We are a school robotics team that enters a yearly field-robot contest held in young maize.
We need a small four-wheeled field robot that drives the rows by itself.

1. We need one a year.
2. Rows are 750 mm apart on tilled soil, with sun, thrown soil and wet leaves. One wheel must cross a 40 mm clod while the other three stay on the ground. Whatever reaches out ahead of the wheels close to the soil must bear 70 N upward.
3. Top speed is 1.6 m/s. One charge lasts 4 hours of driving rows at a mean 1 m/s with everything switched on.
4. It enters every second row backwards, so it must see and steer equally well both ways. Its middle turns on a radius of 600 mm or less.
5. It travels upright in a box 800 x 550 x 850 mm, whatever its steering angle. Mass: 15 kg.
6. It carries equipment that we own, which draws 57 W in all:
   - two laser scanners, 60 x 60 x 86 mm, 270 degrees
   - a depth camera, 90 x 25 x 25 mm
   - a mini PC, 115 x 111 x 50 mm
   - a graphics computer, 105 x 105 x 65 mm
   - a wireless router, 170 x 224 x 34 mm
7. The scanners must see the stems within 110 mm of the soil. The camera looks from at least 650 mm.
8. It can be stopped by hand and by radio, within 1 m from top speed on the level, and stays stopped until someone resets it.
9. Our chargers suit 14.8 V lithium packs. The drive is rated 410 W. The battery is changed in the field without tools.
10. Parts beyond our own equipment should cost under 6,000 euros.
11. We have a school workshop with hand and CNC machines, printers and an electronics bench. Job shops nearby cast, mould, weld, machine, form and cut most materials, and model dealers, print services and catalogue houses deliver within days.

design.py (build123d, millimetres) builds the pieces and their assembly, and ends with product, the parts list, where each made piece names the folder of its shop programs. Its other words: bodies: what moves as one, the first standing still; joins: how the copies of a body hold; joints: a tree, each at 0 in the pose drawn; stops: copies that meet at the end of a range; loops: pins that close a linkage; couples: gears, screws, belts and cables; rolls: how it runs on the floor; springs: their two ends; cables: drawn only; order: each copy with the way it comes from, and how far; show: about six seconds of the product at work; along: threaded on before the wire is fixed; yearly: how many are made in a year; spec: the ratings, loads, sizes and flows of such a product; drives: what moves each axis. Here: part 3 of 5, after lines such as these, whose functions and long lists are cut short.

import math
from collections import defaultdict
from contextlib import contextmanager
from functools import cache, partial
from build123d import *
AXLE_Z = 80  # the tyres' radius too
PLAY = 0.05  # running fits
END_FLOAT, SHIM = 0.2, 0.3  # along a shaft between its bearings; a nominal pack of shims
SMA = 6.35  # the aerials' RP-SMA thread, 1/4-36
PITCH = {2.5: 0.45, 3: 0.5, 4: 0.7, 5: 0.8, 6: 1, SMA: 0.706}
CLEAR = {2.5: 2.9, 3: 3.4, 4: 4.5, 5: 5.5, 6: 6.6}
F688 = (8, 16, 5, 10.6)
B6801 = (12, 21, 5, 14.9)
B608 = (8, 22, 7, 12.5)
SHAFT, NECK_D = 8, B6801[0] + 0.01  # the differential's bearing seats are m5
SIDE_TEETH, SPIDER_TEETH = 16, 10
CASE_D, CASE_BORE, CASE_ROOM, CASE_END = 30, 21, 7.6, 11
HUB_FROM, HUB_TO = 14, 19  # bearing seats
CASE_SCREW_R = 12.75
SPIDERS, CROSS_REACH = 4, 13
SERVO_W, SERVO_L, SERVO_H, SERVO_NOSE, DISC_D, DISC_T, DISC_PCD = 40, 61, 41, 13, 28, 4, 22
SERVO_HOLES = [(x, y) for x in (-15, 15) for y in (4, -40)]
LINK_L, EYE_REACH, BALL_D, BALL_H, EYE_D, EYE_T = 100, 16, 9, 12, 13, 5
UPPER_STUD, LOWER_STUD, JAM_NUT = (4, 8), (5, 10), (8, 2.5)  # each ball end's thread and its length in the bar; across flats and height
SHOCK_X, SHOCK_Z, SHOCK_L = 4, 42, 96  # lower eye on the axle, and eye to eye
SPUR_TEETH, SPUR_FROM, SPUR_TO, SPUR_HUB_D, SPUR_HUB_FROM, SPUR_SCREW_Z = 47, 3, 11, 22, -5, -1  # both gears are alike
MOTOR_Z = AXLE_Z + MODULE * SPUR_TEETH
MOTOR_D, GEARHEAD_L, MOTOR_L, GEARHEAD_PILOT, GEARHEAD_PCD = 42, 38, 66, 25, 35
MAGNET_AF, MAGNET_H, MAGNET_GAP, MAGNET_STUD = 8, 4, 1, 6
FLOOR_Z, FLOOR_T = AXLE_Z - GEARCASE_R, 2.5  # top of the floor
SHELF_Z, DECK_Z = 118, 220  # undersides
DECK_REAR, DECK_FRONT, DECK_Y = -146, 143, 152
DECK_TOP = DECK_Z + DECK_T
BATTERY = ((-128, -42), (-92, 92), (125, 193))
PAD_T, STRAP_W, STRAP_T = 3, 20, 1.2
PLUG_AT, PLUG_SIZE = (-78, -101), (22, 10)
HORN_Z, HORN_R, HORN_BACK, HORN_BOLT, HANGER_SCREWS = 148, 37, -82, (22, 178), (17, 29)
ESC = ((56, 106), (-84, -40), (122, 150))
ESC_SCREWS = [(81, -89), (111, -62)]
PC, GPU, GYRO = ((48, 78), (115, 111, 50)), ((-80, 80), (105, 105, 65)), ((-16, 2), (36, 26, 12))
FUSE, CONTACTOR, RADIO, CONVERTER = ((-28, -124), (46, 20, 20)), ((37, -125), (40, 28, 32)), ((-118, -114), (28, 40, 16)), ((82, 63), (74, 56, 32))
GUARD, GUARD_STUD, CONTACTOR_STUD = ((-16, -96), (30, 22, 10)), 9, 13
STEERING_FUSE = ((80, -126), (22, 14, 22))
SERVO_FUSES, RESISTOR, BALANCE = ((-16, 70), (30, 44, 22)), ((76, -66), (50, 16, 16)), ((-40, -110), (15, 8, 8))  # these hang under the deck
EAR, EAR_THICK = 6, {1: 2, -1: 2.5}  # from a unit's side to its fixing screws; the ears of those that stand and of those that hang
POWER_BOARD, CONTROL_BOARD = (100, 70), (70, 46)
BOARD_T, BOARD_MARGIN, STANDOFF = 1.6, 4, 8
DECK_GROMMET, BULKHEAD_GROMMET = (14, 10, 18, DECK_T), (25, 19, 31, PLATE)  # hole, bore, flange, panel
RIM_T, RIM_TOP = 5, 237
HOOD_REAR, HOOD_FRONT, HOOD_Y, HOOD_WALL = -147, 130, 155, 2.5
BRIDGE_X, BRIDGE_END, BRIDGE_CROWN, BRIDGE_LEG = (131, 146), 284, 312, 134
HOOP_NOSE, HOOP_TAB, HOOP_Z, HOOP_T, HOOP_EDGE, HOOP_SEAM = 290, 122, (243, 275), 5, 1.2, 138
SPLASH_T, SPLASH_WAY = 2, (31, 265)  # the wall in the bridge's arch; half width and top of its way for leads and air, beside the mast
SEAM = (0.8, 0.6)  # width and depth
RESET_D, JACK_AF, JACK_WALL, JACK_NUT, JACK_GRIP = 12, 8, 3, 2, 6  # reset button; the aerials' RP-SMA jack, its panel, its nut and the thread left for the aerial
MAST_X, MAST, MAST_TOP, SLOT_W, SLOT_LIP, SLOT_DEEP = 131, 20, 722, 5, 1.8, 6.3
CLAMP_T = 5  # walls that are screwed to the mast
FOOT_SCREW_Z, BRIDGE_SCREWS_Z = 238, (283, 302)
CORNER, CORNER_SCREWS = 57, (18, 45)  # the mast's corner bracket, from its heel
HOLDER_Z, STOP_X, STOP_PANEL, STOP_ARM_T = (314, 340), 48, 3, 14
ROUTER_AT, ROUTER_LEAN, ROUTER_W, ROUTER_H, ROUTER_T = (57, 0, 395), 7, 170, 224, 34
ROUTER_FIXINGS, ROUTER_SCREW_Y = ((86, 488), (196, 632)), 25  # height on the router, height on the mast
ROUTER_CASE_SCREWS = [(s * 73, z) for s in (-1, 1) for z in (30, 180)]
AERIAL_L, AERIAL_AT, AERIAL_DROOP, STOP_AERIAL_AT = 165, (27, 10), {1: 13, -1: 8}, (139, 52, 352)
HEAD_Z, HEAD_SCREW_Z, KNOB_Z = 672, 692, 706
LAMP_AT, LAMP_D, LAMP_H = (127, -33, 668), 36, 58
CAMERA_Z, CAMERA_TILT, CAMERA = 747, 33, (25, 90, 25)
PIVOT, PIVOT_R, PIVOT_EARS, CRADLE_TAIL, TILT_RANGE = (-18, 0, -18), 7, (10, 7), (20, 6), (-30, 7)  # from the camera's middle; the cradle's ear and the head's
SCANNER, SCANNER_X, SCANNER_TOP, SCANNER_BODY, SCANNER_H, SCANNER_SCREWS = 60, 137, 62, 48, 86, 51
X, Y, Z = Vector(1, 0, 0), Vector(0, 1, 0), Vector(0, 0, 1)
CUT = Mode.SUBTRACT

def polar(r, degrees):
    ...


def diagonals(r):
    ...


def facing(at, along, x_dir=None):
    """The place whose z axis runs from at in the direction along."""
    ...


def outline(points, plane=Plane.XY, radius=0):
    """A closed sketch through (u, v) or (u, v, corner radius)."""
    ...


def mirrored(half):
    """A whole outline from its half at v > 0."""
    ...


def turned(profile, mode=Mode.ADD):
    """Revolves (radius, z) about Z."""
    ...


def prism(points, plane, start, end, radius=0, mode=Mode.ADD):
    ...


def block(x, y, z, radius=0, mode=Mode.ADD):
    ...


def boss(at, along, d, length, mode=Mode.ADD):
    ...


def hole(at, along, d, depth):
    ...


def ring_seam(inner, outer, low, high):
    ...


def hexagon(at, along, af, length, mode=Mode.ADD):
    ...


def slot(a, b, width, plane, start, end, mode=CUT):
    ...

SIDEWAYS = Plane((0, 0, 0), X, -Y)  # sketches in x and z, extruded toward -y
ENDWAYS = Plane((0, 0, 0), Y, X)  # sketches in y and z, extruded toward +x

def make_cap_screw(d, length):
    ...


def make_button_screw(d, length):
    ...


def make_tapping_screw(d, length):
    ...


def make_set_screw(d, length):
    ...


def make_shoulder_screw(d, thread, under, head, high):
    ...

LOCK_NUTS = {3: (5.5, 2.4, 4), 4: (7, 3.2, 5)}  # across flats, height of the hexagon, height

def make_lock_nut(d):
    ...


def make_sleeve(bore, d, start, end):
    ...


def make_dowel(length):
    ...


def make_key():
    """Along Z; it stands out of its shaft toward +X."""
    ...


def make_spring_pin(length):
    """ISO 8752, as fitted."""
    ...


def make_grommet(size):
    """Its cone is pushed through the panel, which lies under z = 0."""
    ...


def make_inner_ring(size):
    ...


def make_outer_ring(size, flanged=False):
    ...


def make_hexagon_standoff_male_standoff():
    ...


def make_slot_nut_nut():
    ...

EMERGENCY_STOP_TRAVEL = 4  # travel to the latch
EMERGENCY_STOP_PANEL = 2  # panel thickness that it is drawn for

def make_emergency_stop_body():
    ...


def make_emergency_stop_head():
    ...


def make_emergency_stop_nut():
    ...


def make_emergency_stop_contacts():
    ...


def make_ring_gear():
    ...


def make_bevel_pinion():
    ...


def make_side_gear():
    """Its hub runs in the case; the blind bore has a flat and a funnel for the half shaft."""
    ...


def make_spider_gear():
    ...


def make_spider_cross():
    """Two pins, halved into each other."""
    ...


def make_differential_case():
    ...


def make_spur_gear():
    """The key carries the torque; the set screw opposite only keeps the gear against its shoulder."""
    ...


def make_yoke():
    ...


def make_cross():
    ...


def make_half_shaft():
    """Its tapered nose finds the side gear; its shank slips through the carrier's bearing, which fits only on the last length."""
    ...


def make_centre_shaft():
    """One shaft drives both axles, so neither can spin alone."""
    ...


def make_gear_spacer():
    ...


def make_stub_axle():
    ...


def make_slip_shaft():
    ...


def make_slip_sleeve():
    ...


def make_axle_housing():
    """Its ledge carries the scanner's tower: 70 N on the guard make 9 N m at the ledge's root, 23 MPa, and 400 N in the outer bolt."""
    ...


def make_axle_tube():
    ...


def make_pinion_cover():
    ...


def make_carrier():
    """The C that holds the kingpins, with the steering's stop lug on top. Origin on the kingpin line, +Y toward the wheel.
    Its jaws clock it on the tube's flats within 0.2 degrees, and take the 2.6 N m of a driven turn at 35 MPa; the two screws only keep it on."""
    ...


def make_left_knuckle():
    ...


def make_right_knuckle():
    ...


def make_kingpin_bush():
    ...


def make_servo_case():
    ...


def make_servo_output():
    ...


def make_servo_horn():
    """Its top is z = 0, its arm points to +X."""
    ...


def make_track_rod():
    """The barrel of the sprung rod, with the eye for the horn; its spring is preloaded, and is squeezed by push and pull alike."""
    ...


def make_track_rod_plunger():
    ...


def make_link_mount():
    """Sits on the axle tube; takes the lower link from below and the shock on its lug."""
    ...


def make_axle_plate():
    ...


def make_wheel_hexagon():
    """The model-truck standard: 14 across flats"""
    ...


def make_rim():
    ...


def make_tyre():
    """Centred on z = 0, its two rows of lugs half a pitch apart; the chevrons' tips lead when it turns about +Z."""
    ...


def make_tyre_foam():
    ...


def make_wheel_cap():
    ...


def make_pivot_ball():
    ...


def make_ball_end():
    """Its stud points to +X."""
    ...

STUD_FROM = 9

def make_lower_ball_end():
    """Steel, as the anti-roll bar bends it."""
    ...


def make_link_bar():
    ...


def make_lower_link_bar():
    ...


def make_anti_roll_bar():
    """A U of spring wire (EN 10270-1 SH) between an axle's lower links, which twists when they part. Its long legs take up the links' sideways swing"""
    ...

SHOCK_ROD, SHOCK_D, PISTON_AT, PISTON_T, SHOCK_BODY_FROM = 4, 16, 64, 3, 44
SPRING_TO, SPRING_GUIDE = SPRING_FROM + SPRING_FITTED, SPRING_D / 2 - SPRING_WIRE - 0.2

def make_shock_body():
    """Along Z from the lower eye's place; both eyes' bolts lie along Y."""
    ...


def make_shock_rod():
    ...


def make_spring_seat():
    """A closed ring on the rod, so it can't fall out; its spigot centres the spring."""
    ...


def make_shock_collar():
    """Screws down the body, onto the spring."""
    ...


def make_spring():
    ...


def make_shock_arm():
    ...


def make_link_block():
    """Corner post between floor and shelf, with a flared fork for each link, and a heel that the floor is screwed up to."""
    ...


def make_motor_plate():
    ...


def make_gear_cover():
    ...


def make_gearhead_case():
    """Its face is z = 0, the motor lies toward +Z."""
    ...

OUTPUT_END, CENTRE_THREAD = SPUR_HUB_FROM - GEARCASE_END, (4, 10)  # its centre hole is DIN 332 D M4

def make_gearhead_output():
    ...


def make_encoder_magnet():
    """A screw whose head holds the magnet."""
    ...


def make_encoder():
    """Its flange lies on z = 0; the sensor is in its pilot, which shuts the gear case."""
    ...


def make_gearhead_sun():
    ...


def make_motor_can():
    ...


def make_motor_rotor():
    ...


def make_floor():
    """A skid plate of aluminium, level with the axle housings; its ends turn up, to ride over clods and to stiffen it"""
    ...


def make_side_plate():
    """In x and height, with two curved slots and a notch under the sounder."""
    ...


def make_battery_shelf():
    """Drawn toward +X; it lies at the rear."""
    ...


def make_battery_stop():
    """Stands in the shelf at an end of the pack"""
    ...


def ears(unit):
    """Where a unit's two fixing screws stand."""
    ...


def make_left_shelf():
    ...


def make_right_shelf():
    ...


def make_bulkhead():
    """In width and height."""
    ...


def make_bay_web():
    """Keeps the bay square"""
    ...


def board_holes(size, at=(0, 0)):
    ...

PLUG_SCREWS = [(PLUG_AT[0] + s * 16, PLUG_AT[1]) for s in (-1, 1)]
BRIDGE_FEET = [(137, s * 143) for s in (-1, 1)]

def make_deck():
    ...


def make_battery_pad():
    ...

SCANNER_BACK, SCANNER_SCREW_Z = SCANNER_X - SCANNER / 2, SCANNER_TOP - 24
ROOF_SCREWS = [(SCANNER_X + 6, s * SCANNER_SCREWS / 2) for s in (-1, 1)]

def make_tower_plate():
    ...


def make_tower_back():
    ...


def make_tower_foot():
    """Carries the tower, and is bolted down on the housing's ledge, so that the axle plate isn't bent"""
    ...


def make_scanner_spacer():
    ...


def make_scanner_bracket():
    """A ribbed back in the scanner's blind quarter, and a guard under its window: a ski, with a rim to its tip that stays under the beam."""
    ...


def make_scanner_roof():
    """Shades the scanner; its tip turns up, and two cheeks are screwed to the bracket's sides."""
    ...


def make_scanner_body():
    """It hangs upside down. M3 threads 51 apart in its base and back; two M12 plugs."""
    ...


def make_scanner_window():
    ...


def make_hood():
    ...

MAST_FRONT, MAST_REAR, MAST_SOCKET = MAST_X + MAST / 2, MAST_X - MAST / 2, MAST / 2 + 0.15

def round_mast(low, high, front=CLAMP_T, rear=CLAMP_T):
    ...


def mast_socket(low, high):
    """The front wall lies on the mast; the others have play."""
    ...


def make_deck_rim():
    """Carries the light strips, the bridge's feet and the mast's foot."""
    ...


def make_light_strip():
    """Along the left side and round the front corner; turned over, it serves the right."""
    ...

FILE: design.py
def make_hoop():
    """Parts the leaves ahead of the mast and its leads. It is one piece with the bridge that braces the mast, whose arch is walled up against thrown soil and wet leaves."""
    w, straight, (x, y, top) = HOOD_Y - HOOP_T, BRIDGE_X[1], STOP_AERIAL_AT
    with BuildPart() as hoop:
        with BuildSketch(ENDWAYS.offset(BRIDGE_X[0])):
            with BuildLine():
                ThreePointArc((-w, BRIDGE_END), (0, BRIDGE_CROWN), (w, BRIDGE_END))
                Polyline((w, BRIDGE_END), (w, RIM_TOP), (BRIDGE_LEG, RIM_TOP), (BRIDGE_LEG, HOOP_Z[0] + 12))
                ThreePointArc((BRIDGE_LEG, HOOP_Z[0] + 12), (0, HOOP_Z[1] - 1), (-BRIDGE_LEG, HOOP_Z[0] + 12))
                Polyline((-BRIDGE_LEG, HOOP_Z[0] + 12), (-BRIDGE_LEG, RIM_TOP), (-w, RIM_TOP), (-w, BRIDGE_END))
            make_face()
        extrude(amount=BRIDGE_X[1] - BRIDGE_X[0])
        with BuildSketch(Plane.XY.offset(HOOP_Z[0])):
            for inset, mode in ((0, Mode.ADD), (HOOP_T, CUT)):
                with Locations((straight, 0)):
                    Ellipse(HOOP_NOSE - straight - inset, HOOD_Y - inset, mode=mode)
            split(bisect_by=Plane.YZ.offset(straight))
            with Locations(*[((HOOP_TAB + straight) / 2, s * (HOOD_Y - HOOP_T / 2)) for s in (-1, 1)]):
                Rectangle(straight - HOOP_TAB, HOOP_T)
        extrude(amount=HOOP_Z[1] - HOOP_Z[0])
        chamfer(hoop.edges().filter_by(GeomType.ELLIPSE), HOOP_EDGE)
        half, high = SPLASH_WAY
        prism([(s * u, *rest) for s in (1, -1) for u, *rest in ((half, high, 4), (half, RIM_TOP), (BRIDGE_LEG, RIM_TOP), (BRIDGE_LEG, HOOP_Z[1]))[::s]], ENDWAYS, DECK_FRONT - SPLASH_T, DECK_FRONT)
        for s in (-1, 1):
            block((HOOP_SEAM, HOOP_SEAM + SEAM[0]), (s * (HOOD_Y - SEAM[1]), s * HOOD_Y), HOOP_Z, mode=CUT)
            prism([(straight - 1, s * (w - 24)), (straight + 34, s * (w - 3)), (straight - 1, s * (w + 1))], Plane.XY, HOOP_Z[1] - 8, HOOP_Z[1] - 2)  # gussets
        block((x - 7, x + 7), (y - 7, y + 7), (BRIDGE_END + 10, top + 8), 2)  # post for the stop radio's aerial, with a thin wall for its jack
        hexagon((x, y - 7, top), Y, JACK_AF + 0.4, 14 - JACK_WALL, CUT)
        hole((x, y - 7, top), Y, SMA + 0.25, 14)
        mast_socket(RIM_TOP, BRIDGE_CROWN + 1)
        for z in BRIDGE_SCREWS_Z:
            hole((MAST_FRONT, 0, z), X, CLEAR[4], CLAMP_T)
        for foot in BRIDGE_FEET:
            hole((*foot, RIM_TOP), Z, 5, 9)
    return hoop.part


# ======================================================================== mast
def mast_outline():
    h, lip = MAST / 2, MAST / 2 - SLOT_LIP
    side = mirrored([(h, h - 0.8), (h, SLOT_W / 2), (lip, SLOT_W / 2), (lip, 5.5), (6.6, 5.5), (h - SLOT_DEEP, 2.6)])[::-1]
    return [(c * x - s * y, s * x + c * y) for c, s in ((1, 0), (0, 1), (-1, 0), (0, -1)) for x, y in side]


MAST_BORE = 4.2


def make_mast():
    """Stock profile 20 x 20, slot 5."""
    with BuildPart() as mast:
        prism(mast_outline(), Plane.XY, 0, MAST_TOP - DECK_TOP)
        hole((0, 0, 0), Z, MAST_BORE, MAST_TOP)
    return mast.part


def make_corner_bracket():
    """Its heel is the origin; one leg stands on the mast, the other lies toward -X."""
    with BuildPart() as bracket:
        prism([(0, 0), (0, CORNER), (-CLAMP_T, CORNER), (-CORNER, CLAMP_T), (-CORNER, 0)], SIDEWAYS, -MAST / 2, MAST / 2)
        block((-CORNER, -CLAMP_T), (2.5 - MAST / 2, MAST / 2 - 2.5), (CLAMP_T, CORNER), mode=CUT)
        for at in CORNER_SCREWS:
            hole((0, 0, at), -X, CLEAR[4], CLAMP_T)
            hole((-at, 0, 0), Z, CLEAR[4], CLAMP_T)
    return bracket.part


def make_thumb_screw():
    with BuildPart() as screw:
        turned([(0, -20), (2, -20), (2, 0), (4, 0), (4, 6), (8, 6, 0.5), (8, 9.5, 0.5), (0, 9.5)])
    return screw.part


def make_stop_holder():
    low, high = HOLDER_Z
    with BuildPart() as holder:
        round_mast(low, high, front=CLAMP_T + 6)
        prism(mirrored([(STOP_X - 18, 18, 12), (STOP_X + 22, 18, 10), (STOP_X + 36, 9, 10), (MAST_REAR - 2, 9)]), Plane.XY, high - STOP_ARM_T, high)
        prism([(STOP_X + 18, high - STOP_ARM_T), (MAST_REAR - 2, high - STOP_ARM_T), (MAST_REAR - 2, low)], SIDEWAYS, -4, 4)
        hole((STOP_X, 0, high - STOP_PANEL), -Z, 29, STOP_ARM_T)
        mast_socket(low, high)
        hole((STOP_X, 0, high), -Z, 16.2, STOP_PANEL)
        hole((MAST_FRONT, 0, (low + high) / 2), X, CLEAR[4], 20)
        hole((MAST_FRONT + CLAMP_T, 0, (low + high) / 2), X, 8.5, 20)
    return holder.part


ROUTER = Pos(*ROUTER_AT) * Rot(0, ROUTER_LEAN, 0)
ROUTER_PORTS = {"supply": -30, "front scanner": -18, "PC": -6, "graphics": 18, "rear scanner": 30}


def make_router():
    """Its lid is x = 0 and faces the rear; its vented underside faces the mast."""
    w, h, t = ROUTER_W / 2, ROUTER_H, ROUTER_T
    with BuildPart() as router:
        rim = lambda side, top, foot: [(-side, foot), (side, foot), (side, top - 26), (side - 16, top), (16 - side, top), (-side, top - 26)]
        loft([outline(rim(*size), ENDWAYS.offset(x), 3) for x, *size in ((0, w - 2, h - 2, 2), (2, w, h, 0), (13, w, h, 0), (t, w - 26, h - 8, 0))], ruled=True)
        with BuildSketch(ENDWAYS.offset(t)):
            with Locations(*[(y, z) for y in (-45, -13, 13, 45) for z in range(20, 190, 10) if abs(y) > 20 or z > 50 and min(abs(z - at) for at, _ in ROUTER_FIXINGS) > 12]):
                Rectangle(18, 4.5)
        extrude(amount=-2.5, mode=CUT)
        block((t - 0.6, t), (-32, 32), (14, 46), mode=CUT)  # the type plate's recess
        with BuildSketch(ENDWAYS.offset(7)):  # seam between lid and base
            add(outline(rim(w + 1, h + 1, -1)))
            add(outline(rim(w - 0.8, h - 0.8, 0.8), radius=3), mode=CUT)
        extrude(amount=1, mode=CUT)
        for s in (-1, 1):
            boss((AERIAL_AT[0], s * (w - 30), AERIAL_AT[1]), s * Y, 13, 36)
            boss((AERIAL_AT[0], s * (w + 6), AERIAL_AT[1]), s * Y, SMA, JACK_GRIP)
            for z, _ in ROUTER_FIXINGS:
                hole((t, s * ROUTER_SCREW_Y, z), -X, 4, 8)
        for y, z in ROUTER_CASE_SCREWS:
            hole((t, y, z), -X, 8, t / 2)
            boss((t / 2, y, z), X, 5.5, 2)
            hexagon((t / 2 + 2, y, z), -X, 2, 1.2, CUT)
        for y in ROUTER_PORTS.values():
            block((14, 24), (y - 5, y + 5), (-8, 0))  # the plugs in its sockets
    return router.part


def make_aerial():
    """A blade along +X; its RP-SMA nut opens toward -Z."""
    with BuildPart() as aerial:
        with BuildSketch(Plane.YZ.offset(4)) as root:
            with Locations((0, 4.5)):
                RectangleRounded(20, 7, 2)
        with BuildSketch(Plane.YZ.offset(AERIAL_L - 42)):
            with Locations((0, 4.5)):
                RectangleRounded(15, 5, 1.5)
        with BuildSketch(Plane.YZ.offset(AERIAL_L - 38)):
            with Locations((0, 4.5)):
                RectangleRounded(12, 4.6, 1.4)
        with BuildSketch(Plane.YZ.offset(AERIAL_L)):
            with Locations((0, 4.5)):
                RectangleRounded(8, 4, 1.2)
        loft(ruled=True)
        boss((0, 0, 0), Z, 16, 9)
        hole((0, 0, 0), Z, SMA, JACK_GRIP + 0.5)
    return aerial.part


def make_aerial_jack():
    """The panel's outside is z = 0."""
    with BuildPart() as jack:
        boss((0, 0, -JACK_WALL), Z, SMA, JACK_WALL + JACK_NUT + JACK_GRIP)
        hexagon((0, 0, -JACK_WALL), -Z, JACK_AF, 2)
        boss((0, 0, -JACK_WALL), -Z, 4, 10)  # ferrule of its lead
    return jack.part


def make_thin_nut(d, af, high):
    with BuildPart() as nut:
        hexagon((0, 0, 0), Z, af, high)
        hole((0, 0, 0), Z, d, high)
    return nut.part


def make_reset_button():
    """The panel's outside is z = 0."""
    with BuildPart() as button:
        turned([(0, -16), (RESET_D / 2 - 1, -16), (RESET_D / 2 - 1, -10), (RESET_D / 2, -10), (RESET_D / 2, 0), (8, 0), (7, 2), (4.5, 2), (4.5, 4, 1), (0, 4)])
        for s in (-1, 1):
            block((-1.4, 1.4), (s * 2.5, s * 3), (-20, -16))
    return button.part


def router_bracket(on_router, on_mast):
    """A pad on the router's back, and a flared fork round the mast."""
    near = lambda x, z: tuple((ROUTER * Pos(x, 0, z)).position)[::2]
    low, high = near(ROUTER_T, on_router - 9), near(ROUTER_T, on_router + 9)
    w = MAST / 2 + CLAMP_T
    with BuildPart() as bracket:
        prism([low, near(ROUTER_T + 4, on_router - 9), near(ROUTER_T + 4, on_router + 9), high], SIDEWAYS, -ROUTER_SCREW_Y - 8, ROUTER_SCREW_Y + 8)
        prism([low, (MAST_X + 8, low[1], 4), (MAST_X + 8, on_mast + 10, 4), (MAST_REAR - 3, on_mast + 10, 2), (MAST_REAR - 3, high[1]), high], SIDEWAYS, -w, w)
        prism(mirrored([(MAST_REAR, MAST_SOCKET), (MAST_X + 6.5, MAST_SOCKET), (MAST_FRONT, MAST_SOCKET + 2)]), Plane.XY, low[1] - 2, on_mast + 12, mode=CUT)
        hole((MAST_X, -w, on_mast), Y, CLEAR[4], 2 * w)
        for s in (-1, 1):
            hole((ROUTER * Pos(ROUTER_T, s * ROUTER_SCREW_Y, on_router)).position, Vector(*polar(1, -ROUTER_LEAN)).rotate(Axis.X, 90), CLEAR[4], 4)
    return bracket.part


def make_lower_router_bracket():
    return router_bracket(*ROUTER_FIXINGS[0])


def make_upper_router_bracket():
    return router_bracket(*ROUTER_FIXINGS[1])


def make_router_cap():
    """A yellow bumper on the router's top edge."""
    h = ROUTER_H
    with BuildPart() as cap:
        loft([outline([(2, h), (13, h), (21, h - 3), (24, h - 3), (24, h - 1), (tip, h + high), (2, h + high)], SIDEWAYS.offset(-y)) for y, tip, high in ((-60, 17, 3), (-44, 18, 9), (56, 16, 20))], ruled=True)
    return cap.part


CAMERA_PLACE = Pos(MAST_X, 0, CAMERA_Z) * Rot(0, CAMERA_TILT, 0)
LAMP_SCREWS = [(LAMP_AT[0] + s * 10, LAMP_AT[1]) for s in (-1, 1)]
CAMERA_SCREW_Y = 22.5
PIVOT_AT = (CAMERA_PLACE * Pos(*PIVOT)).position


def make_mast_head():
    x, y, z = LAMP_AT
    with BuildPart() as head:
        round_mast(HEAD_Z, MAST_TOP + 4)
        block((MAST_FRONT, MAST_FRONT + 14), (-11, 11), (HEAD_Z + 4, KNOB_Z + 8), 3)
        boss((MAST_REAR, 0, KNOB_Z), -X, 14, 15)
        slot((PIVOT_AT.X, PIVOT_AT.Z), (MAST_REAR, MAST_TOP - 3), 2 * PIVOT_R, SIDEWAYS, -PIVOT_EARS[1], 0, Mode.ADD)  # ear for the camera's cradle
        hole(PIVOT_AT, Y, CLEAR[4] - 0.2, PIVOT_EARS[1])
        slot((x, y), (x, y + 2), LAMP_D + 1, Plane.XY, z - 5, z, Mode.ADD)
        block((MAST_REAR - CLAMP_T, MAST_FRONT), (y + 6, -MAST / 2), (z - 5, z))
        block((MAST_REAR - CLAMP_T + 2, MAST_FRONT), (-MAST / 2 - CLAMP_T + 0.5, -MAST / 2), (z, HEAD_Z))
        mast_socket(z - 5, MAST_TOP)
        hole((MAST_FRONT, 0, HEAD_SCREW_Z), X, CLEAR[4], 20)
        hole((MAST_FRONT + CLAMP_T, 0, HEAD_SCREW_Z), X, 8.5, 20)
        hole((MAST_REAR, 0, KNOB_Z), -X, CLEAR[4], 20)
        hole((x, y, z), -Z, 8, 5)
        for at in LAMP_SCREWS:
            hole((*at, z), -Z, CLEAR[3] + 0.2, 5)
    return head.part


def make_camera_cradle():
    """About the camera's middle. One screw squeezes its ear against the head's, and so clamps the tilt; its tail stops it short of looking up"""
    back, (x, _, z), (length, width) = -CAMERA[0] / 2, PIVOT, CRADLE_TAIL
    swing = math.degrees(math.asin((MAST_REAR - CLAMP_T - width / 2 - PIVOT_AT.X) / length))
    u, v = polar(length, swing + CAMERA_TILT + TILT_RANGE[0] - 90)
    with BuildPart() as cradle:
        prism(mirrored([(28, 10), (-28, 10)]), ENDWAYS, back - 4, back, 4)
        boss((x, 0, z), -Y, 2 * PIVOT_R, PIVOT_EARS[0])
        prism([(x - PIVOT_R, z), (back, z), (back, 4), (back - 4, 4)], SIDEWAYS, 0, PIVOT_EARS[0])
        slot((x, z), (x + u, z + v), width, SIDEWAYS, 0, PIVOT_EARS[0], Mode.ADD)
        hole((x, 0, z), -Y, 5, PIVOT_EARS[0])
        for s in (-1, 1):
            hole((back, s * CAMERA_SCREW_Y, 0), -X, CLEAR[3] + 0.2, 4)
    return cradle.part


def make_camera():
    """It looks along +X; two M3 threads 45 apart in its back."""
    deep, wide, high = CAMERA
    with BuildPart() as camera:
        slot((high / 2 - wide / 2, 0), (wide / 2 - high / 2, 0), high, ENDWAYS, -deep / 2, deep / 2, Mode.ADD)
        fillet(camera.edges().group_by(Axis.X)[0], 3)
        slot((high / 2 - wide / 2, 0), (wide / 2 - high / 2, 0), high - 3, ENDWAYS, deep / 2 - 0.5, deep / 2)
        with BuildSketch(ENDWAYS.offset(deep / 2 - 5)):  # seam behind the bezel
            SlotOverall(wide + 2, high + 2)
            SlotOverall(wide - 2 * SEAM[1], high - 2 * SEAM[1], mode=CUT)
        extrude(amount=SEAM[0], mode=CUT)
        for y in (-20, 0, 20):  # vents
            block((-6, -4), (y - 8, y + 8), (high / 2 - 1, high / 2), mode=CUT)
        for y, d in ((-32, 9), (-17, 7), (8, 10), (32, 7)):
            hole((deep / 2, y, 0), -X, d, 2)
        for s in (-1, 1):
            hole((-deep / 2, s * CAMERA_SCREW_Y, 0), X, 3, 5)
    return camera.part


def make_lamp_base():
    with BuildPart() as base:
        boss((0, 0, 0), Z, LAMP_D, 15)
        ring_seam(LAMP_D / 2 - SEAM[1], LAMP_D, 11, 11 + SEAM[0])
        for s in (-1, 1):
            hole((s * 10, 0, 0), Z, 3, 7)
    return base.part


def make_lamp_lens():
    with BuildPart() as lens:
        turned([(0, 15), (LAMP_D / 2, 15), (LAMP_D / 2 - 1, LAMP_H, 2), (0, LAMP_H)])
        ring_seam(LAMP_D / 2 - 1 - SEAM[1], LAMP_D, LAMP_H - 4, LAMP_H - 4 + SEAM[0])
    return lens.part


# ======================================================================== electrics
def make_battery():
    with BuildPart() as pack:
        block(*BATTERY)
        fillet(pack.edges(), 4)
    return pack.part


def make_battery_strap():
    (x0, x1), top, t = BATTERY[0], BATTERY[2][1], STRAP_T
    with BuildPart() as strap:
        prism([(x0 - t, SHELF_Z - t, 1), (x1 + t, SHELF_Z - t, 1), (x1 + t, top + t, 4 + t), (x0 - t, top + t, 4 + t)], SIDEWAYS, -STRAP_W / 2, STRAP_W / 2)
        prism([(x0, SHELF_Z), (x1, SHELF_Z), (x1, top, 4), (x0, top, 4)], SIDEWAYS, -STRAP_W / 2, STRAP_W / 2, mode=CUT)
        block((x0 + 4, x1 - 4), (-STRAP_W / 2, STRAP_W / 2), (top + t, top + 2 * t))  # its tail, drawn back through the buckle
    return strap.part


PLUG_TOP, PLUG_FOOT = 198, 168


def make_battery_socket():
    """The robot's half, dead when it is open: pins in a shroud."""
    (x, y), (w, t) = PLUG_AT, PLUG_SIZE
    with BuildPart() as socket:
        block((x - 20, x + 20), (y - 6, y + 6), (DECK_Z - 5, DECK_Z), 3)
        block((x - w / 2, x + w / 2), (y - t / 2, y + t / 2), (PLUG_TOP, DECK_Z - 5), 3)
        block((x - w / 2 + 1, x + w / 2 - 1), (y - t / 2 + 1, y + t / 2 - 1), (PLUG_TOP, PLUG_TOP + 10), 2, CUT)
        for s in (-1, 1):
            boss((x + s * 5.5, y, DECK_Z), Z, 6, 8)  # solder cups
            boss((x + s * 5.5, y, PLUG_TOP + 10), -Z, 4.5, 9)
        for at in PLUG_SCREWS:
            hole((*at, DECK_Z), -Z, 3, 5)
    return socket.part


def make_battery_plug():
    """The pack's half, always live: sunk sockets."""
    (x, y), (w, t) = PLUG_AT, PLUG_SIZE
    with BuildPart() as plug:
        block((x - w / 2, x + w / 2), (y - t / 2, y + t / 2), (PLUG_FOOT, PLUG_TOP), 3)
        block((x - w / 2 + 1, x + w / 2 - 1), (y - t / 2 + 1, y + t / 2 - 1), (PLUG_TOP, PLUG_TOP + 10), 2)
        for s in (-1, 1):
            hole((x + s * 5.5, y, PLUG_TOP + 10), -Z, 4.5, 10)
    return plug.part


def balance_plug(z, mode=Mode.ADD):
    (x, y), _ = BALANCE
    block((x - 6.2, x + 6.2), (y - 2, y + 2), z, mode=mode)


def make_balance_socket():
    with BuildPart() as socket:
        add(make_unit(BALANCE, way=-1))
        balance_plug((-BALANCE[1][2], -2), CUT)
    return socket.part


def make_balance_plug():
    with BuildPart() as plug:
        balance_plug((-BALANCE[1][2] - 4, -2))
    return plug.part


def make_speed_controller():
    (x0, x1), (y0, y1), (z0, z1) = ESC
    with BuildPart() as esc:
        block((x0, x1), (y0, y1), (z0, z1), 2)
        for x in range(x0 + 3, x1 - 3, 6):
            block((x, x + 3), (y0, y1), (z1 - 7, z1), mode=CUT)
            block((x, x + 3), (y0, y0 + 1.5), (z0 + 3, z1), mode=CUT)
        for x in (x0 - 14, x0 - 5):  # its capacitors
            boss((x, y0 + 8, z0), Z, 8.6, 36)
        block((x0 - 19, x0 + 1), (y0 + 2, y0 + 30), (z0, z0 + 6))
        for x, y in ESC_SCREWS:
            slot((x, y), ((x + (x0 + x1) / 2) / 2, (y + (y0 + y1) / 2) / 2), 9, Plane.XY, z0, z0 + 2, Mode.ADD)
            hole((x, y, z0), Z, CLEAR[3], 2)
    return esc.part


def make_unit(unit, fins=0, studs=(), way=1):
    """A bought box with two fixing ears; it stands on z = 0, or hangs from there."""
    (x, y), (length, width, high) = unit
    with BuildPart() as box:
        block((x - length / 2, x + length / 2), (y - width / 2, y + width / 2), (0, way * high), min(width / 10, 8))
        for u, v in ears(unit):
            slot((u, v), ((u + x) / 2, v) if v == y else (u, (v + y) / 2), min(9, width - 1), Plane.XY, *sorted((0, way * EAR_THICK[way])), Mode.ADD)
            hole((u, v, 0), way * Z, CLEAR[3], EAR_THICK[way])
        for k in range(fins):
            u = x + (k - (fins - 1) / 2) * length / (fins + 3)
            block((u - 1.5, u + 1.5), (y - width / 2 + 10, y + width / 2 - 10), (high - 5, high), mode=CUT)
        for u in studs:
            boss((x + u, y, way * high), way * Z, 6, 6)
    return box.part


def make_horn():
    with BuildPart() as horn:
        turned([(0, -8), (3, -8), (3, 0), (11, 0), (13, 2), (22, 3, 2), (24, 18, 3), (HORN_R, 22, 1), (HORN_R, 28, 1), (30, 30), (26, 34), (0, 34)])
    return horn.part


HORN_STRAP_L, STRAP_STEEL = math.hypot(HORN_BOLT[0], HORN_BOLT[1] - HORN_Z), 2


def make_horn_strap():
    with BuildPart() as strap:
        slot((0, 0), (HORN_STRAP_L, 0), 15, Plane.XY, 0, STRAP_STEEL, Mode.ADD)
        hole((0, 0, 0), Z, CLEAR[6], STRAP_STEEL)
        hole((HORN_STRAP_L, 0, 0), Z, CLEAR[4], STRAP_STEEL)
    return strap.part


def make_horn_hanger():
    x, z = HORN_BOLT
    with BuildPart() as hanger:
        prism([(x - 7, z - 6, 5), (x + 7, z - 6, 5), (HANGER_SCREWS[1] + 6, DECK_Z), (HANGER_SCREWS[0] - 6, DECK_Z)], SIDEWAYS, -HORN_BACK - 16, -HORN_BACK)
        hole((x, HORN_BACK, z), Y, 5, 16)
        for u in HANGER_SCREWS:
            hole((u, HORN_BACK + 8, DECK_Z), -Z, 2.8, 14)
    return hanger.part


def bare_board(size):
    with BuildPart() as board:
        block((-size[0] / 2, size[0] / 2), (-size[1] / 2, size[1] / 2), (0, BOARD_T))
        for at in board_holes(size):
            hole((*at, 0), Z, 3.2, BOARD_T)
    return board.part


def make_power_board():
    return bare_board(POWER_BOARD)


def make_control_board():
    return bare_board(CONTROL_BOARD)


# ======================================================================== layout, in the order of assembly
PIECES, MAKERS, PLACES = {}, {}, defaultdict(list)
BODIES, JOINS, JOINTS, LOOPS, COUPLES, STOPS, SPRINGS, DRIVES, CABLES = {"frame": []}, [], [], [], [], [], [], [], []
STEPS = [[]]
FRONT, REAR = Pos(0, 0, 0), Rot(0, 0, 180)
ENDS = {"front": FRONT, "rear": REAR}
SIDES = {("front", 1): "front left", ("front", -1): "front right", ("rear", 1): "rear right", ("rear", -1): "rear left"}


def point(place, at=(0, 0, 0)):
    return [round(v, 9) for v in (place * Pos(*at)).position]


def way(place, along):
    return [round(v, 9) for v in (place * Pos(*along)).position - place.position]


def made(name, maker, material, finish, **more):
    PIECES[name], MAKERS[name] = {"folder": name.lower().replace(" ", "_").replace("-", "_"), "material": material, "finish": finish, **more}, maker


def bought(name, maker, sold_as, material=None, finish=None, grams=None, **more):
    given = {"bought": sold_as, "material": material, "finish": finish, "grams": grams, **more}
    PIECES[name], MAKERS[name] = {k: v for k, v in given.items() if v}, maker


def thread(d, start, end, male=False):
    return {"male": male, "d": d, "pitch": PITCH.get(d, 1), "from": list(start), "to": list(end)}


def copy(name, place, body="frame"):
    """Places a copy of a piece on a body, and gives the copy's name."""
    PLACES[name].append(place)
    BODIES.setdefault(body, []).append(f"{name}-{len(PLACES[name])}")
    return BODIES[body][-1]


def step(copies, comes=None, travel=40, **more):
    STEPS[-1].append({"put": [copies] if isinstance(copies, str) else list(copies), **({"from": list(comes), "travel": travel} if comes else {}), **more})


def put(name, place, body="frame", comes=Z, travel=40):
    """A copy that goes in by itself; comes is a direction of the piece's own."""
    new = copy(name, place, body)
    step(new, way(place, comes) if comes and STEPS[-1] else None, travel)
    return new


@contextmanager
def group(name, comes=None, travel=60, **more):
    """What is put inside is built aside, and then goes in as one."""
    STEPS.append([])
    yield
    steps = STEPS.pop()
    first = not STEPS[-1]
    STEPS[-1].append({"group": name, "steps": steps})
    step("@" + name, None if first else comes, travel, **more)


def fasten(name, places, body="frame", travel=None):
    """Screws, nuts or pins that come along their own +Z."""
    names, batches = [], defaultdict(list)
    for place in places:
        names.append(copy(name, place, body))
        batches[tuple(way(place, Z))].append(names[-1])
    for comes, batch in batches.items():
        step(batch, comes, travel or LENGTHS.get(name, 10) + 2)
    return names


def join(how, one, *others):
    JOINS.extend([one, other, how] for other in others)


def joint(name, kind, on, place, axis=Z, at=(0, 0, 0), **more):
    """The joint of the body of the same name."""
    JOINTS.append({"name": name, "type": kind, "on": on, "moves": name, "at": point(place, at), "axis": way(place, axis), **more})


def loop(one, other, place, axis=Z, at=(0, 0, 0), **more):
    LOOPS.append({"between": [one, other], "at": point(place, at), "axis": way(place, axis), **more})


def couple(follows, drive, ratio, *between, **more):
    COUPLES.append({"follows": follows, "drive": drive, "ratio": ratio, "between": list(between), **more})


# ---- pieces
LAMINATE, ALU, SHAFT_STEEL = "phenolic laminate", "aluminium 6061-T6", "alloy steel 42CrMo4"
CARBON, BLACK, SILVER, DARK = "#1d1e20 plastic", "black plastic", "aluminium", "blackened steel"
BLACK_ALU = "black anodised"
LENGTHS = {}

for d, lengths in {2.5: (6, 10), 3: (10, 12, 30, 40), 4: (12, 16, 20, 25, 30, 50)}.items():
    for length in lengths:
        bought(f"Cap screw M{d}x{length}", partial(make_cap_screw, d, length), f"ISO4762 M{d}x{length}")
        LENGTHS[f"Cap screw M{d}x{length}"] = length
for d, lengths in {3: (6, 8, 10), 4: (10, 12, 16, 25, 30, 35), 5: (10,)}.items():
    for length in lengths:
        bought(f"Button screw M{d}x{length}", partial(make_button_screw, d, length), f"ISO7380 M{d}x{length}")
        LENGTHS[f"Button screw M{d}x{length}"] = length
bought("Pin 3x14", partial(make_dowel, 14), "hardened dowel pin 3 m6 x 14, steel, ISO 8734", "hardened steel, 60 HRC", "ground steel", 0.8)
LENGTHS["Pin 3x14"] = 16
for length in (14, 16):
    bought(f"Spring pin 3x{length}", partial(make_spring_pin, length), f"slotted spring pin ISO 8752 3 x {length}, heavy duty, 6.32 kN", "spring steel", "oiled spring steel", 0.5, flexible=True)
    LENGTHS[f"Spring pin 3x{length}"] = length + 2
for d in LOCK_NUTS:
    bought(f"Lock nut M{d}", partial(make_lock_nut, d), f"ISO10511 M{d}")
for name, size, grams in (("Deck grommet", DECK_GROMMET, 1.5), ("Bulkhead grommet", BULKHEAD_GROMMET, 3.2)):
    bought(name, partial(make_grommet, size), f"push-in rubber grommet for a {size[0]} mm hole, {size[0]} x {size[1]}, {size[3]} mm panel", "rubber", "black rubber", grams, flexible=True)
bought("Set screw", partial(make_set_screw, 4, 5), "ISO4026 M4x5")
bought("Key", make_key, "parallel key DIN 6885 A 4 x 4 x 14", "steel C45", "steel", 1.6)
bought("Kingpin", partial(make_shoulder_screw, 5, 4, 8, 9, 4), "shoulder screw 5 x 6, M4, 12.9", "alloy steel 12.9", DARK, 3.4, threads=[thread(4, (0, 0, -2), (0, 0, -8), True)])
bought("Rod pin", partial(make_shoulder_screw, 4, 3, 5, 7, 3), "shoulder screw 4 x 6, M3 x 5, 12.9", "alloy steel 12.9", DARK, 1.6, threads=[thread(3, (0, 0, -1.5), (0, 0, -5), True)])
bought("Ball spacer", partial(make_sleeve, 4.2, 8, 0, 4), "aluminium spacer 4.2 x 8 x 4", "aluminium", "#b3202a paint", 0.4)
bought("F688 inner ring", partial(make_inner_ring, F688), "flanged ball bearing F688-2RS, 8 x 16 x 5", "bearing steel", "steel", 1.4)
bought("F688 outer ring", partial(make_outer_ring, F688, True), "flanged ball bearing F688-2RS, 8 x 16 x 5", "bearing steel", "steel", 3)
for name, size in (("6801", B6801), ("608", B608)):
    bought(f"{name} inner ring", partial(make_inner_ring, size), f"BEARING {name}")
    bought(f"{name} outer ring", partial(make_outer_ring, size), f"BEARING {name}")
# The shims are chosen at assembly: behind the pinion for its depth, and beside the differential for 0.1 of backlash and 0.05 of float.
bought("Pinion shim", partial(make_sleeve, SHAFT + PLAY, 11, -SHIM, 0), "shim washers 8 x 11, a set from 0.1 to 0.5", "spring steel", "steel", 0.1)
bought("Differential shim", partial(make_sleeve, B6801[0] + PLAY, 14.5, -SHIM, 0), "shim washers 12 x 14.5, a set from 0.1 to 0.5", "spring steel", "steel", 0.1)
DIFFERENTIAL = "axle differential for 1:8 model trucks, ring gear of 43 teeth, four spiders, hardened, sealed and filled with 500,000 cSt silicone oil to limit its slip"
bought("Differential case", make_differential_case, DIFFERENTIAL, "steel", DARK, 52, threads=[thread(2.5, (x, y, CASE_ROOM), (x, y, CASE_ROOM - 8)) for x, y in diagonals(CASE_SCREW_R)])
bought("Ring gear", make_ring_gear, DIFFERENTIAL, "hardened steel", DARK, 48)
bought("Side gear", make_side_gear, DIFFERENTIAL, "hardened steel", DARK, 7)
bought("Spider gear", make_spider_gear, DIFFERENTIAL, "hardened steel", DARK, 1.7)
bought("Spider cross", make_spider_cross, DIFFERENTIAL, "hardened steel", "steel", 3)
bought("Differential screw", partial(make_cap_screw, 2.5, 10), DIFFERENTIAL, "alloy steel 12.9", DARK, 0.6, threads=[thread(2.5, (0, 0, 0), (0, 0, -10), True)])
bought("Bevel pinion", make_bevel_pinion, "input pinion for that 1:8 truck differential, 13 teeth, on a cross-drilled 8 mm shaft, hardened", "hardened steel", DARK, 17)
CARDAN = "telescopic cardan shaft for model trucks, 68 to 80 between its crosses, bores 8, 8 N m"
bought("Cardan yoke", make_yoke, CARDAN, "hardened steel", DARK, 15)
bought("Cardan cross", make_cross, CARDAN, "hardened steel", "steel", 5.5)
bought("Slip shaft", make_slip_shaft, CARDAN, "hardened steel", DARK, 25)
bought("Slip sleeve", make_slip_sleeve, CARDAN, "hardened steel", DARK, 36)
CROSS_JOINT = "universal joint for model trucks, bore 8, 16 x 38, 45 deg, 8 N m"
bought("Joint yoke", make_yoke, CROSS_JOINT, "hardened steel", DARK, 15)
bought("Joint cross", make_cross, CROSS_JOINT, "hardened steel", "steel", 5.5)
SERVO = "bus servo MX-64 class, 12 V 4.1 A, 200:1, 6 N m stall, 63 rpm, 12-bit magnetic encoder, RS-485"
bought("Servo case", make_servo_case, SERVO, "PA6-GF30", BLACK, 118, threads=[thread(2.5, (x, y, SERVO_H), (x, y, SERVO_H - 8)) for x, y in SERVO_HOLES])
bought("Servo output", make_servo_output, SERVO, "aluminium", SILVER, 8, threads=[thread(2.5, (x, y, -DISC_T), (x, y, -0.1)) for x, y in diagonals(DISC_PCD / 2)])
SAVER = "sprung steering rod (servo saver) for large-scale model trucks, adjustable 80 to 90 between eyes of 4, gives 12 each way from 50 N to 90 N"
bought("Track rod", make_track_rod, SAVER, "aluminium", BLACK_ALU, 14)
bought("Track rod plunger", make_track_rod_plunger, SAVER, "stainless steel", "steel", 6)
TYRE = "chevron tyre 160 x 72 for 1:8 model trucks, with foam insert"
bought("Tyre", make_tyre, TYRE, "rubber NR", "#343333 rubber", 245)
bought("Tyre foam", make_tyre_foam, TYRE, "foam", "grey foam", 25)
BALL_END = "ball end M4 with 9 mm pivot ball, bore 4"
bought("Ball end", make_ball_end, BALL_END, "aluminium", "#a8232b paint", 3, threads=[thread(UPPER_STUD[0], (EYE_REACH, 0, 0), (EYE_REACH + UPPER_STUD[1], 0, 0), True)])
bought("Link ball", make_pivot_ball, BALL_END, "hardened steel", "steel", 2.4)
LOWER_END = "steel ball end for large-scale model trucks, rolled M5 stud, with 9 mm pivot ball, bore 4"
bought("Lower ball end", make_lower_ball_end, LOWER_END, "alloy steel 42CrMo4", "zinc steel", 6, threads=[thread(LOWER_STUD[0], (STUD_FROM, 0, 0), (EYE_REACH + LOWER_STUD[1], 0, 0), True)])
bought("Lower link ball", make_pivot_ball, LOWER_END, "hardened steel", "steel", 2.4)
bought("Jam nut", partial(make_thin_nut, LOWER_STUD[0], *JAM_NUT), "ISO4035 M5")
SHOCK = "oil shock absorber for 1:8 model trucks, 96 eye to eye, 25 stroke, with threaded preload collar and pivot balls"
bought("Shock body", make_shock_body, SHOCK, "aluminium", "#2b2d31 paint", 21, threads=[thread(SHOCK_D, (0, 0, SPRING_TO - 12), (0, 0, SHOCK_L - 9), True)])
bought("Shock collar", make_shock_collar, SHOCK, "aluminium", "#2b2d31 paint", 3, threads=[thread(SHOCK_D, (0, 0, SPRING_TO - 3), (0, 0, SPRING_TO + 3))])
bought("Shock rod", make_shock_rod, SHOCK, "hardened steel", DARK, 12)
bought("Spring seat", make_spring_seat, SHOCK, "aluminium", "#2b2d31 paint", 3)
bought("Shock ball", make_pivot_ball, SHOCK, "hardened steel", "steel", 2.4)
GEARHEAD = "sensored brushless motor 1:8, 10.5 turns, 1900 rpm/V, 14.8 V 410 W, with a model-truck planetary gearbox, 42 mm, 26:1, 20,000 rpm in, 12 mm keyed shaft"
bought("Gearhead case", make_gearhead_case, GEARHEAD, "steel", DARK, 190, threads=[thread(3, (x, y, 0), (x, y, 8)) for x, y in diagonals(GEARHEAD_PCD / 2)])

bought("Gearhead output", make_gearhead_output, GEARHEAD, "hardened steel", "steel", 80, threads=[thread(CENTRE_THREAD[0], (0, 0, OUTPUT_END), (0, 0, OUTPUT_END + CENTRE_THREAD[1]))])
bought("Gearhead sun", make_gearhead_sun, GEARHEAD, "hardened steel", "steel", 10)
bought("Motor can", make_motor_can, GEARHEAD, "aluminium", BLACK_ALU, 260)
bought("Motor rotor", make_motor_rotor, GEARHEAD, "steel", "steel", 100)
bought("Encoder", make_encoder, "potted magnetic shaft encoder, 30 mm flange, channels A and B, 1024 pulses a turn, 3.3 V 15 mA", "aluminium", BLACK_ALU, 12)
bought("Encoder magnet", make_encoder_magnet, "magnet screw M4 x 6 for shaft encoders, 8 across flats, magnetised across", "stainless steel", "steel", 2,
       threads=[thread(CENTRE_THREAD[0], (0, 0, 0), (0, 0, -MAGNET_STUD), True)])

for name, maker in {"Axle housing": make_axle_housing, "Axle tube": make_axle_tube, "Pinion cover": make_pinion_cover, "Carrier": make_carrier, "Left knuckle": make_left_knuckle,
                    "Right knuckle": make_right_knuckle, "Servo horn": make_servo_horn, "Link mount": make_link_mount, "Link bar": make_link_bar, "Lower link bar": make_lower_link_bar,
                    "Shock arm": make_shock_arm, "Link block": make_link_block, "Motor plate": make_motor_plate, "Gear cover": make_gear_cover}.items():
    made(name, maker, ALU, BLACK_ALU)
for name, maker in {"Half shaft": make_half_shaft, "Centre shaft": make_centre_shaft, "Stub axle": make_stub_axle, "Spur gear": make_spur_gear}.items():
    made(name, maker, SHAFT_STEEL, DARK)
for name, maker in {"Side plate": make_side_plate, "Axle plate": make_axle_plate, "Battery shelf": make_battery_shelf, "Battery stop": make_battery_stop, "Left shelf": make_left_shelf,
                    "Right shelf": make_right_shelf, "Bulkhead": make_bulkhead, "Bay web": make_bay_web, "Deck": make_deck, "Tower plate": make_tower_plate}.items():
    made(name, maker, LAMINATE, CARBON)
made("Floor", make_floor, "aluminium 5052-H32", BLACK_ALU)
made("Gear spacer", make_gear_spacer, ALU, SILVER)
made("Anti-roll bar", make_anti_roll_bar, "spring steel", DARK, flexible=True)
made("Wheel hexagon", make_wheel_hexagon, "aluminium 7075-T6", SILVER)
made("Wheel cap", make_wheel_cap, ALU, SILVER)
made("Kingpin bush", make_kingpin_bush, "phosphor bronze", "bronze")
made("Rim", make_rim, "PA12", "#f1f0e6 plastic")
made("Spring", make_spring, "spring steel", DARK)
made("Hood", make_hood, "PA12", "#f4f5fa plastic")
made("Stop holder", make_stop_holder, "PETG", "#b51f26 plastic")
made("Router cap", make_router_cap, "PA12", "#ecd92c plastic")
made("Scanner spacer", make_scanner_spacer, "PETG", "white plastic")
for name, maker in {"Deck rim": make_deck_rim, "Hoop": make_hoop, "Mast head": make_mast_head, "Camera cradle": make_camera_cradle, "Scanner bracket": make_scanner_bracket,
                    "Scanner roof": make_scanner_roof, "Lower router bracket": make_lower_router_bracket, "Upper router bracket": make_upper_router_bracket}.items():
    made(name, maker, "PA12", BLACK)
for name, maker in {"Tower back": make_tower_back, "Tower foot": make_tower_foot, "Horn hanger": make_horn_hanger}.items():
    made(name, maker, "PETG", BLACK)
made("Mast", make_mast, "aluminium 6063-T6", BLACK_ALU)
made("Horn strap", make_horn_strap, "stainless steel 304", "stainless steel")
made("Battery pad", make_battery_pad, "foam", "black foam")
made("Power board", make_power_board, "FR4", "green")
made("Control board", make_control_board, "FR4", "green")

for d, length in ((2.9, 9.5), (2.9, 13), (3.5, 16)):
    bought(f"Tapping screw {d}x{length}", partial(make_tapping_screw, d, length), f"TAPPING {d}x{length}")
    LENGTHS[f"Tapping screw {d}x{length}"] = length
bought("Insert M3", partial(make_sleeve, 3, 4, -5, 0), "INSERT M3x5")
bought("Insert M4", partial(make_sleeve, 4, 5, -8, 0), "INSERT M4x8")
bought("Horn nut", partial(make_thin_nut, 6, 10, 5.2), "ISO4032 M6", finish="brass")
bought("Slot nut", make_slot_nut_nut, "T-slot nut for profile, slot 5, M4, drop-in with ball, steel", "mild steel", "zinc steel", 2.4, threads=[thread(4, (0, 0, 0.8), (0, 0, -3.7))])
bought("Corner bracket", make_corner_bracket, "die-cast corner bracket for 20 mm profile, 57 x 57 x 20", "aluminium", SILVER, 44)
bought("Thumb screw", make_thumb_screw, "knurled thumb screw M4 x 20, with collar, head 16 x 9.5", "steel", DARK, 9.5, threads=[thread(4, (0, 0, 0), (0, 0, -20), True)])
bought("Standoff", make_hexagon_standoff_male_standoff, "male-female hexagon standoff M3 x 8 + 6, 5.5 across flats, brass", "brass", "brass", 1.78,
       threads=[thread(3, (0, 0, -0.75), (0, 0, -6), True), thread(3, (0, 0, STANDOFF), (0, 0, STANDOFF - 6))])
STOP = "emergency stop button 16 mm, 30 mm head, twist release, 2 NC"
bought("Stop button body", make_emergency_stop_body, STOP, "pa6", BLACK, 5, threads=[thread(16, (0, 0, -9.5), (0, 0, -0.5), True)])
bought("Stop button head", make_emergency_stop_head, STOP, "pa6", "red plastic", 6)
bought("Stop button nut", make_emergency_stop_nut, STOP, "pa6", "grey plastic", 1.5, threads=[thread(16, (0, 0, -5.9), (0, 0, -2))])
bought("Stop button contacts", make_emergency_stop_contacts, STOP, "pa6", "grey plastic", 5)
RESET = "sealed push button 12 mm, 1 NO, momentary, with nut"
bought("Reset button", make_reset_button, RESET, "pa6", "blue plastic", 4, threads=[thread(RESET_D, (0, 0, 0), (0, 0, -10), True)])
bought("Reset nut", partial(make_thin_nut, RESET_D, 14, 2.5), RESET, "brass", "nickel", 1.5, threads=[thread(RESET_D, (0, 0, 0), (0, 0, 2.5))])
LIDAR = "2D laser scanner TiM571 class, 270 deg, 25 m, 9-28 V 4 W, Ethernet, IP67"
bought("Scanner body", make_scanner_body, LIDAR, "aluminium", "#b9bcbc paint", 215, threads=[*[thread(3, (*at, SCANNER_TOP), (*at, SCANNER_TOP - 6)) for at in ROOF_SCREWS],
       *[thread(3, (SCANNER_BACK, y, SCANNER_SCREW_Z), (SCANNER_BACK + 6, y, SCANNER_SCREW_Z)) for _, y in ROOF_SCREWS]])
bought("Scanner window", make_scanner_window, LIDAR, "PC", "#17110f plastic", 35)
bought("Router", make_router, "wireless router with gigabit ports, 12 V 12 W", "ABS", "#232427 plastic", 560,
       threads=[*[thread(4, (ROUTER_T, s * ROUTER_SCREW_Y, z), (ROUTER_T - 8, s * ROUTER_SCREW_Y, z)) for s in (-1, 1) for z, _ in ROUTER_FIXINGS],
                *[thread(SMA, *[(AERIAL_AT[0], s * (ROUTER_W / 2 + 6 + out), AERIAL_AT[1]) for out in (0, JACK_GRIP)], True) for s in (-1, 1)]])
bought("Aerial", make_aerial, "blade aerial 2.4 GHz, 165 long, RP-SMA", "ABS", "#2c2d30 plastic", 18, threads=[thread(SMA, (0, 0, 0), (0, 0, JACK_GRIP + 0.5))])
JACK = "RP-SMA bulkhead jack with nut, on a coaxial lead"
bought("Aerial jack", make_aerial_jack, JACK, "brass", "brass", 4, threads=[thread(SMA, (0, 0, -1), (0, 0, JACK_NUT + JACK_GRIP), True)])
bought("Aerial jack nut", partial(make_thin_nut, SMA, JACK_AF, JACK_NUT), JACK, "brass", "brass", 0.4, threads=[thread(SMA, (0, 0, 0), (0, 0, JACK_NUT))])
bought("Camera", make_camera, "depth camera 90 x 25 x 25, USB 3, 5 V 2 W", "aluminium", "#d5d8e0 paint", 72,
       threads=[thread(3, (-CAMERA[0] / 2, s * CAMERA_SCREW_Y, 0), (5 - CAMERA[0] / 2, s * CAMERA_SCREW_Y, 0)) for s in (-1, 1)])
LAMP = "LED signal lamp, blue, 36 mm, 12 V 1.5 W"
bought("Lamp base", make_lamp_base, LAMP, "aluminium", "#77706e paint", 25, threads=[thread(3, (s * 10, 0, 0), (s * 10, 0, 7)) for s in (-1, 1)])
bought("Lamp lens", make_lamp_lens, LAMP, "PC", "#14568c plastic", 15)
bought("Light strip", make_light_strip, "sealed addressable LED strip, 12 V 4 W, self-adhesive", "silicone", "#c4c0c4 plastic", 18)
bought("Battery", make_battery, "lithium polymer battery of high-energy cells, 4S2P 14.8 V 36 Ah 533 Wh, 5 C, with balance lead and thermistor", "lithium polymer", "#1c2c78 plastic", 2250)
bought("Battery strap", make_battery_strap, "hook-and-loop battery strap 20 x 450, rubberised, with buckle", "fabric", "black fabric", 9)
XT90 = "XT90 panel socket and plug, keyed, 90 A"
bought("Battery socket", make_battery_socket, XT90, "PA6", "#dc9a28 plastic", 12, threads=[thread(3, (*at, DECK_Z), (*at, DECK_Z - 5)) for at in PLUG_SCREWS])
bought("Battery plug", make_battery_plug, XT90, "PA6", "#dc9a28 plastic", 9)
BALANCE_PLUG = "JST XH panel socket and plug, 5 poles, for a 4S balance lead"
bought("Balance socket", make_balance_socket, BALANCE_PLUG, "PA6", "white plastic", 2)
bought("Balance plug", make_balance_plug, BALANCE_PLUG, "PA6", "white plastic", 0.5)
# The bay is open at its sides, so the speed controller is the potted kind.
bought("Speed controller", make_speed_controller, "sensored brushless speed controller 150 A, VESC class, 2-4S, potted, pulse input, with phase shunts, settable current and speed limits, low-voltage and heat cut-off",
       "aluminium", "#45484c paint", 130)
bought("Horn", make_horn, "disc horn 12 V 18 W, 74 mm", "steel", "#4b4a48 paint", 170, threads=[thread(6, (0, 0, 0), (0, 0, -8), True)])
bought("Mini PC", partial(make_unit, PC, 8), "mini PC 115 x 111 x 50, 12-19 V 20 W mean, with fixing plate", "aluminium", "#3a3d42 paint", 620)
bought("Graphics computer", partial(make_unit, GPU, 10), "embedded graphics computer 105 x 105 x 65, 9-20 V 15 W mean, with fixing plate", "aluminium", BLACK_ALU, 660)
bought("Gyro", partial(make_unit, GYRO), "9-axis orientation sensor, USB, 5 V 0.3 W", "aluminium", "#c8641e paint", 25)
bought("Main fuse", partial(make_unit, FUSE, 0, (-15, 15)), "MIDI fuse 50 A 32 V in its holder", "PA6", BLACK, 40)
bought("Steering fuse", partial(make_unit, STEERING_FUSE, 0, (-6, 6)), "blade fuse 20 A 32 V in its holder", "PA6", BLACK, 15)
bought("Servo fuses", partial(make_unit, SERVO_FUSES, way=-1), "covered fuse box with four mini blade fuses, 5 A 32 V, and a negative bus", "PA6", BLACK, 35)
bought("Brake resistor", partial(make_unit, RESISTOR, way=-1), "wirewound resistor in an aluminium case, 0.33 ohm, 50 W, 250 W for 5 s", "aluminium", "#b89a3c paint", 30)
bought("Battery guard", partial(make_unit, GUARD, 0, (-GUARD_STUD, GUARD_STUD)), "protection module for a 4S lithium battery, 15 A, with under-voltage cut-off at 13.2 V and short-circuit cut-off", "PA6", BLACK, 20)
bought("Contactor", partial(make_unit, CONTACTOR, 0, (-CONTACTOR_STUD, 0, CONTACTOR_STUD)),
       "changeover DC contactor, break before make, 100 A NO and 60 A NC, with auxiliary contact, coil 12 V 3 W", "PA6", BLACK, 120)
bought("Stop receiver", partial(make_unit, RADIO), "fail-safe radio stop receiver 2.4 GHz with relay contact, 12 V 0.4 W", "ABS", "grey plastic", 30)
bought("Steering supply", partial(make_unit, CONVERTER, 7), "sealed DC-DC converter 10-36 V to 12 V 20 A", "aluminium", SILVER, 270)


# All screws in the running gear, the wheels and the horn go in with medium threadlocker; the gear cases and sliding hexagons are packed with grease.
AT_RIDE_HEIGHT = {f"{side} suspension": 0 for side in SIDES.values()}


# ---- units that recur
def bearing(kind, place, inner_body, outer_body, comes=-Z, travel=12):
    """Both rings go in together. A flanged one has its flange at z = 0."""
    rings = copy(f"{kind} inner ring", place, inner_body), copy(f"{kind} outer ring", place, outer_body)
    step(rings, way(place, comes), travel)
    return rings


def drive_pin(place, at, body, *through, length=16):
    """A spring pin along the place's Y, through a hub and its shaft; its slot lies in the line of the load."""
    pin, = fasten(f"Spring pin 3x{length}", [place * facing((0, -length / 2, at), Y)], body)
    for piece in through:
        join("press", piece, pin)
    return pin


def universal_joint(place, inner_body, cross_body, outer_body):
    """The inner yoke's hub points to the place's -Z and holds the cross along X. Gives both yokes."""
    parts = copy("Joint yoke", place * Rot(180, 0, 0), inner_body), copy("Joint cross", place, cross_body), copy("Joint yoke", place * Rot(0, 0, 90), outer_body)
    step(parts, way(place, Z), 20)
    return parts[0], parts[2]


def differential(name, place, on, plus, minus):
    """A bought differential about the place's Z, with its shims and bearings; plus and minus are the bodies of its side gears. Gives its ring gear and its bearings' outer rings."""
    joint(name, "hinge", on, place)
    joint(minus, "hinge", name, place)
    joint(plus, "hinge", name, place)
    flipped, ratio = place * Rot(180, 0, 0), SPIDER_TEETH / SIDE_TEETH
    case, ring, low, high = copy("Differential case", place, name), copy("Ring gear", place, name), copy("Side gear", flipped, minus), copy("Side gear", place, plus)
    parts = [case, ring, low, high, copy("Spider cross", place, name), *[copy("Differential screw", place * Pos(x, y, CASE_END), name) for x, y in diagonals(CASE_SCREW_R)]]
    for k in range(SPIDERS):
        spider, at = f"{name} spider {k + 1}", place * Rot(0, 0, 360 / SPIDERS * k) * facing((0, 0, 0), X, Z) * Rot(0, 0, 180 / SPIDER_TEETH)
        joint(spider, "hinge", name, at)
        parts.append(copy("Spider gear", at, spider))
        if k:
            couple(spider, minus, 1 / ratio, parts[-1], low)
        else:
            couple(minus, spider, ratio, low, parts[-1])
            couple(plus, spider, -ratio, high, parts[-1])
    step(parts)
    rings = []
    for at, neck in ((place, ring), (flipped, case)):
        put("Differential shim", at * Pos(0, 0, HUB_FROM), name, Z, 8)
        inner, outer = bearing("6801", at * Pos(0, 0, HUB_FROM), name, on, Z)
        join("press", neck, inner)
        rings.append(outer)
    return ring, rings


def keyed_gear(place, body):
    put("Key", place, body, X, 6)
    gear = put("Spur gear", place, body, -Z, 46)
    fasten("Set screw", [place * facing((-SPUR_HUB_D / 2, 0, SPUR_SCREW_Z), -X)], body, 7)
    return gear


def emergency_stop(name, place, panel):
    button = copy("Stop button body", place), copy("Stop button head", place, name)
    step(button, way(place, Z), 15)
    put("Stop button nut", place * Pos(0, 0, EMERGENCY_STOP_PANEL - panel), comes=-Z, travel=15)
    put("Stop button contacts", place, comes=-Z, travel=15)
    joint(name, "slide", "frame", place, -Z, range=[0, EMERGENCY_STOP_TRAVEL], holds_by=list(button))


# ---- floor and centre drive
FLOOR_UNDER = FLOOR_Z - FLOOR_T
put("Floor", Pos(0, 0, FLOOR_UNDER))
CENTRE, MOTOR_AXIS = facing((0, 0, AXLE_Z), X, Z), facing((0, 0, MOTOR_Z), X, Z)
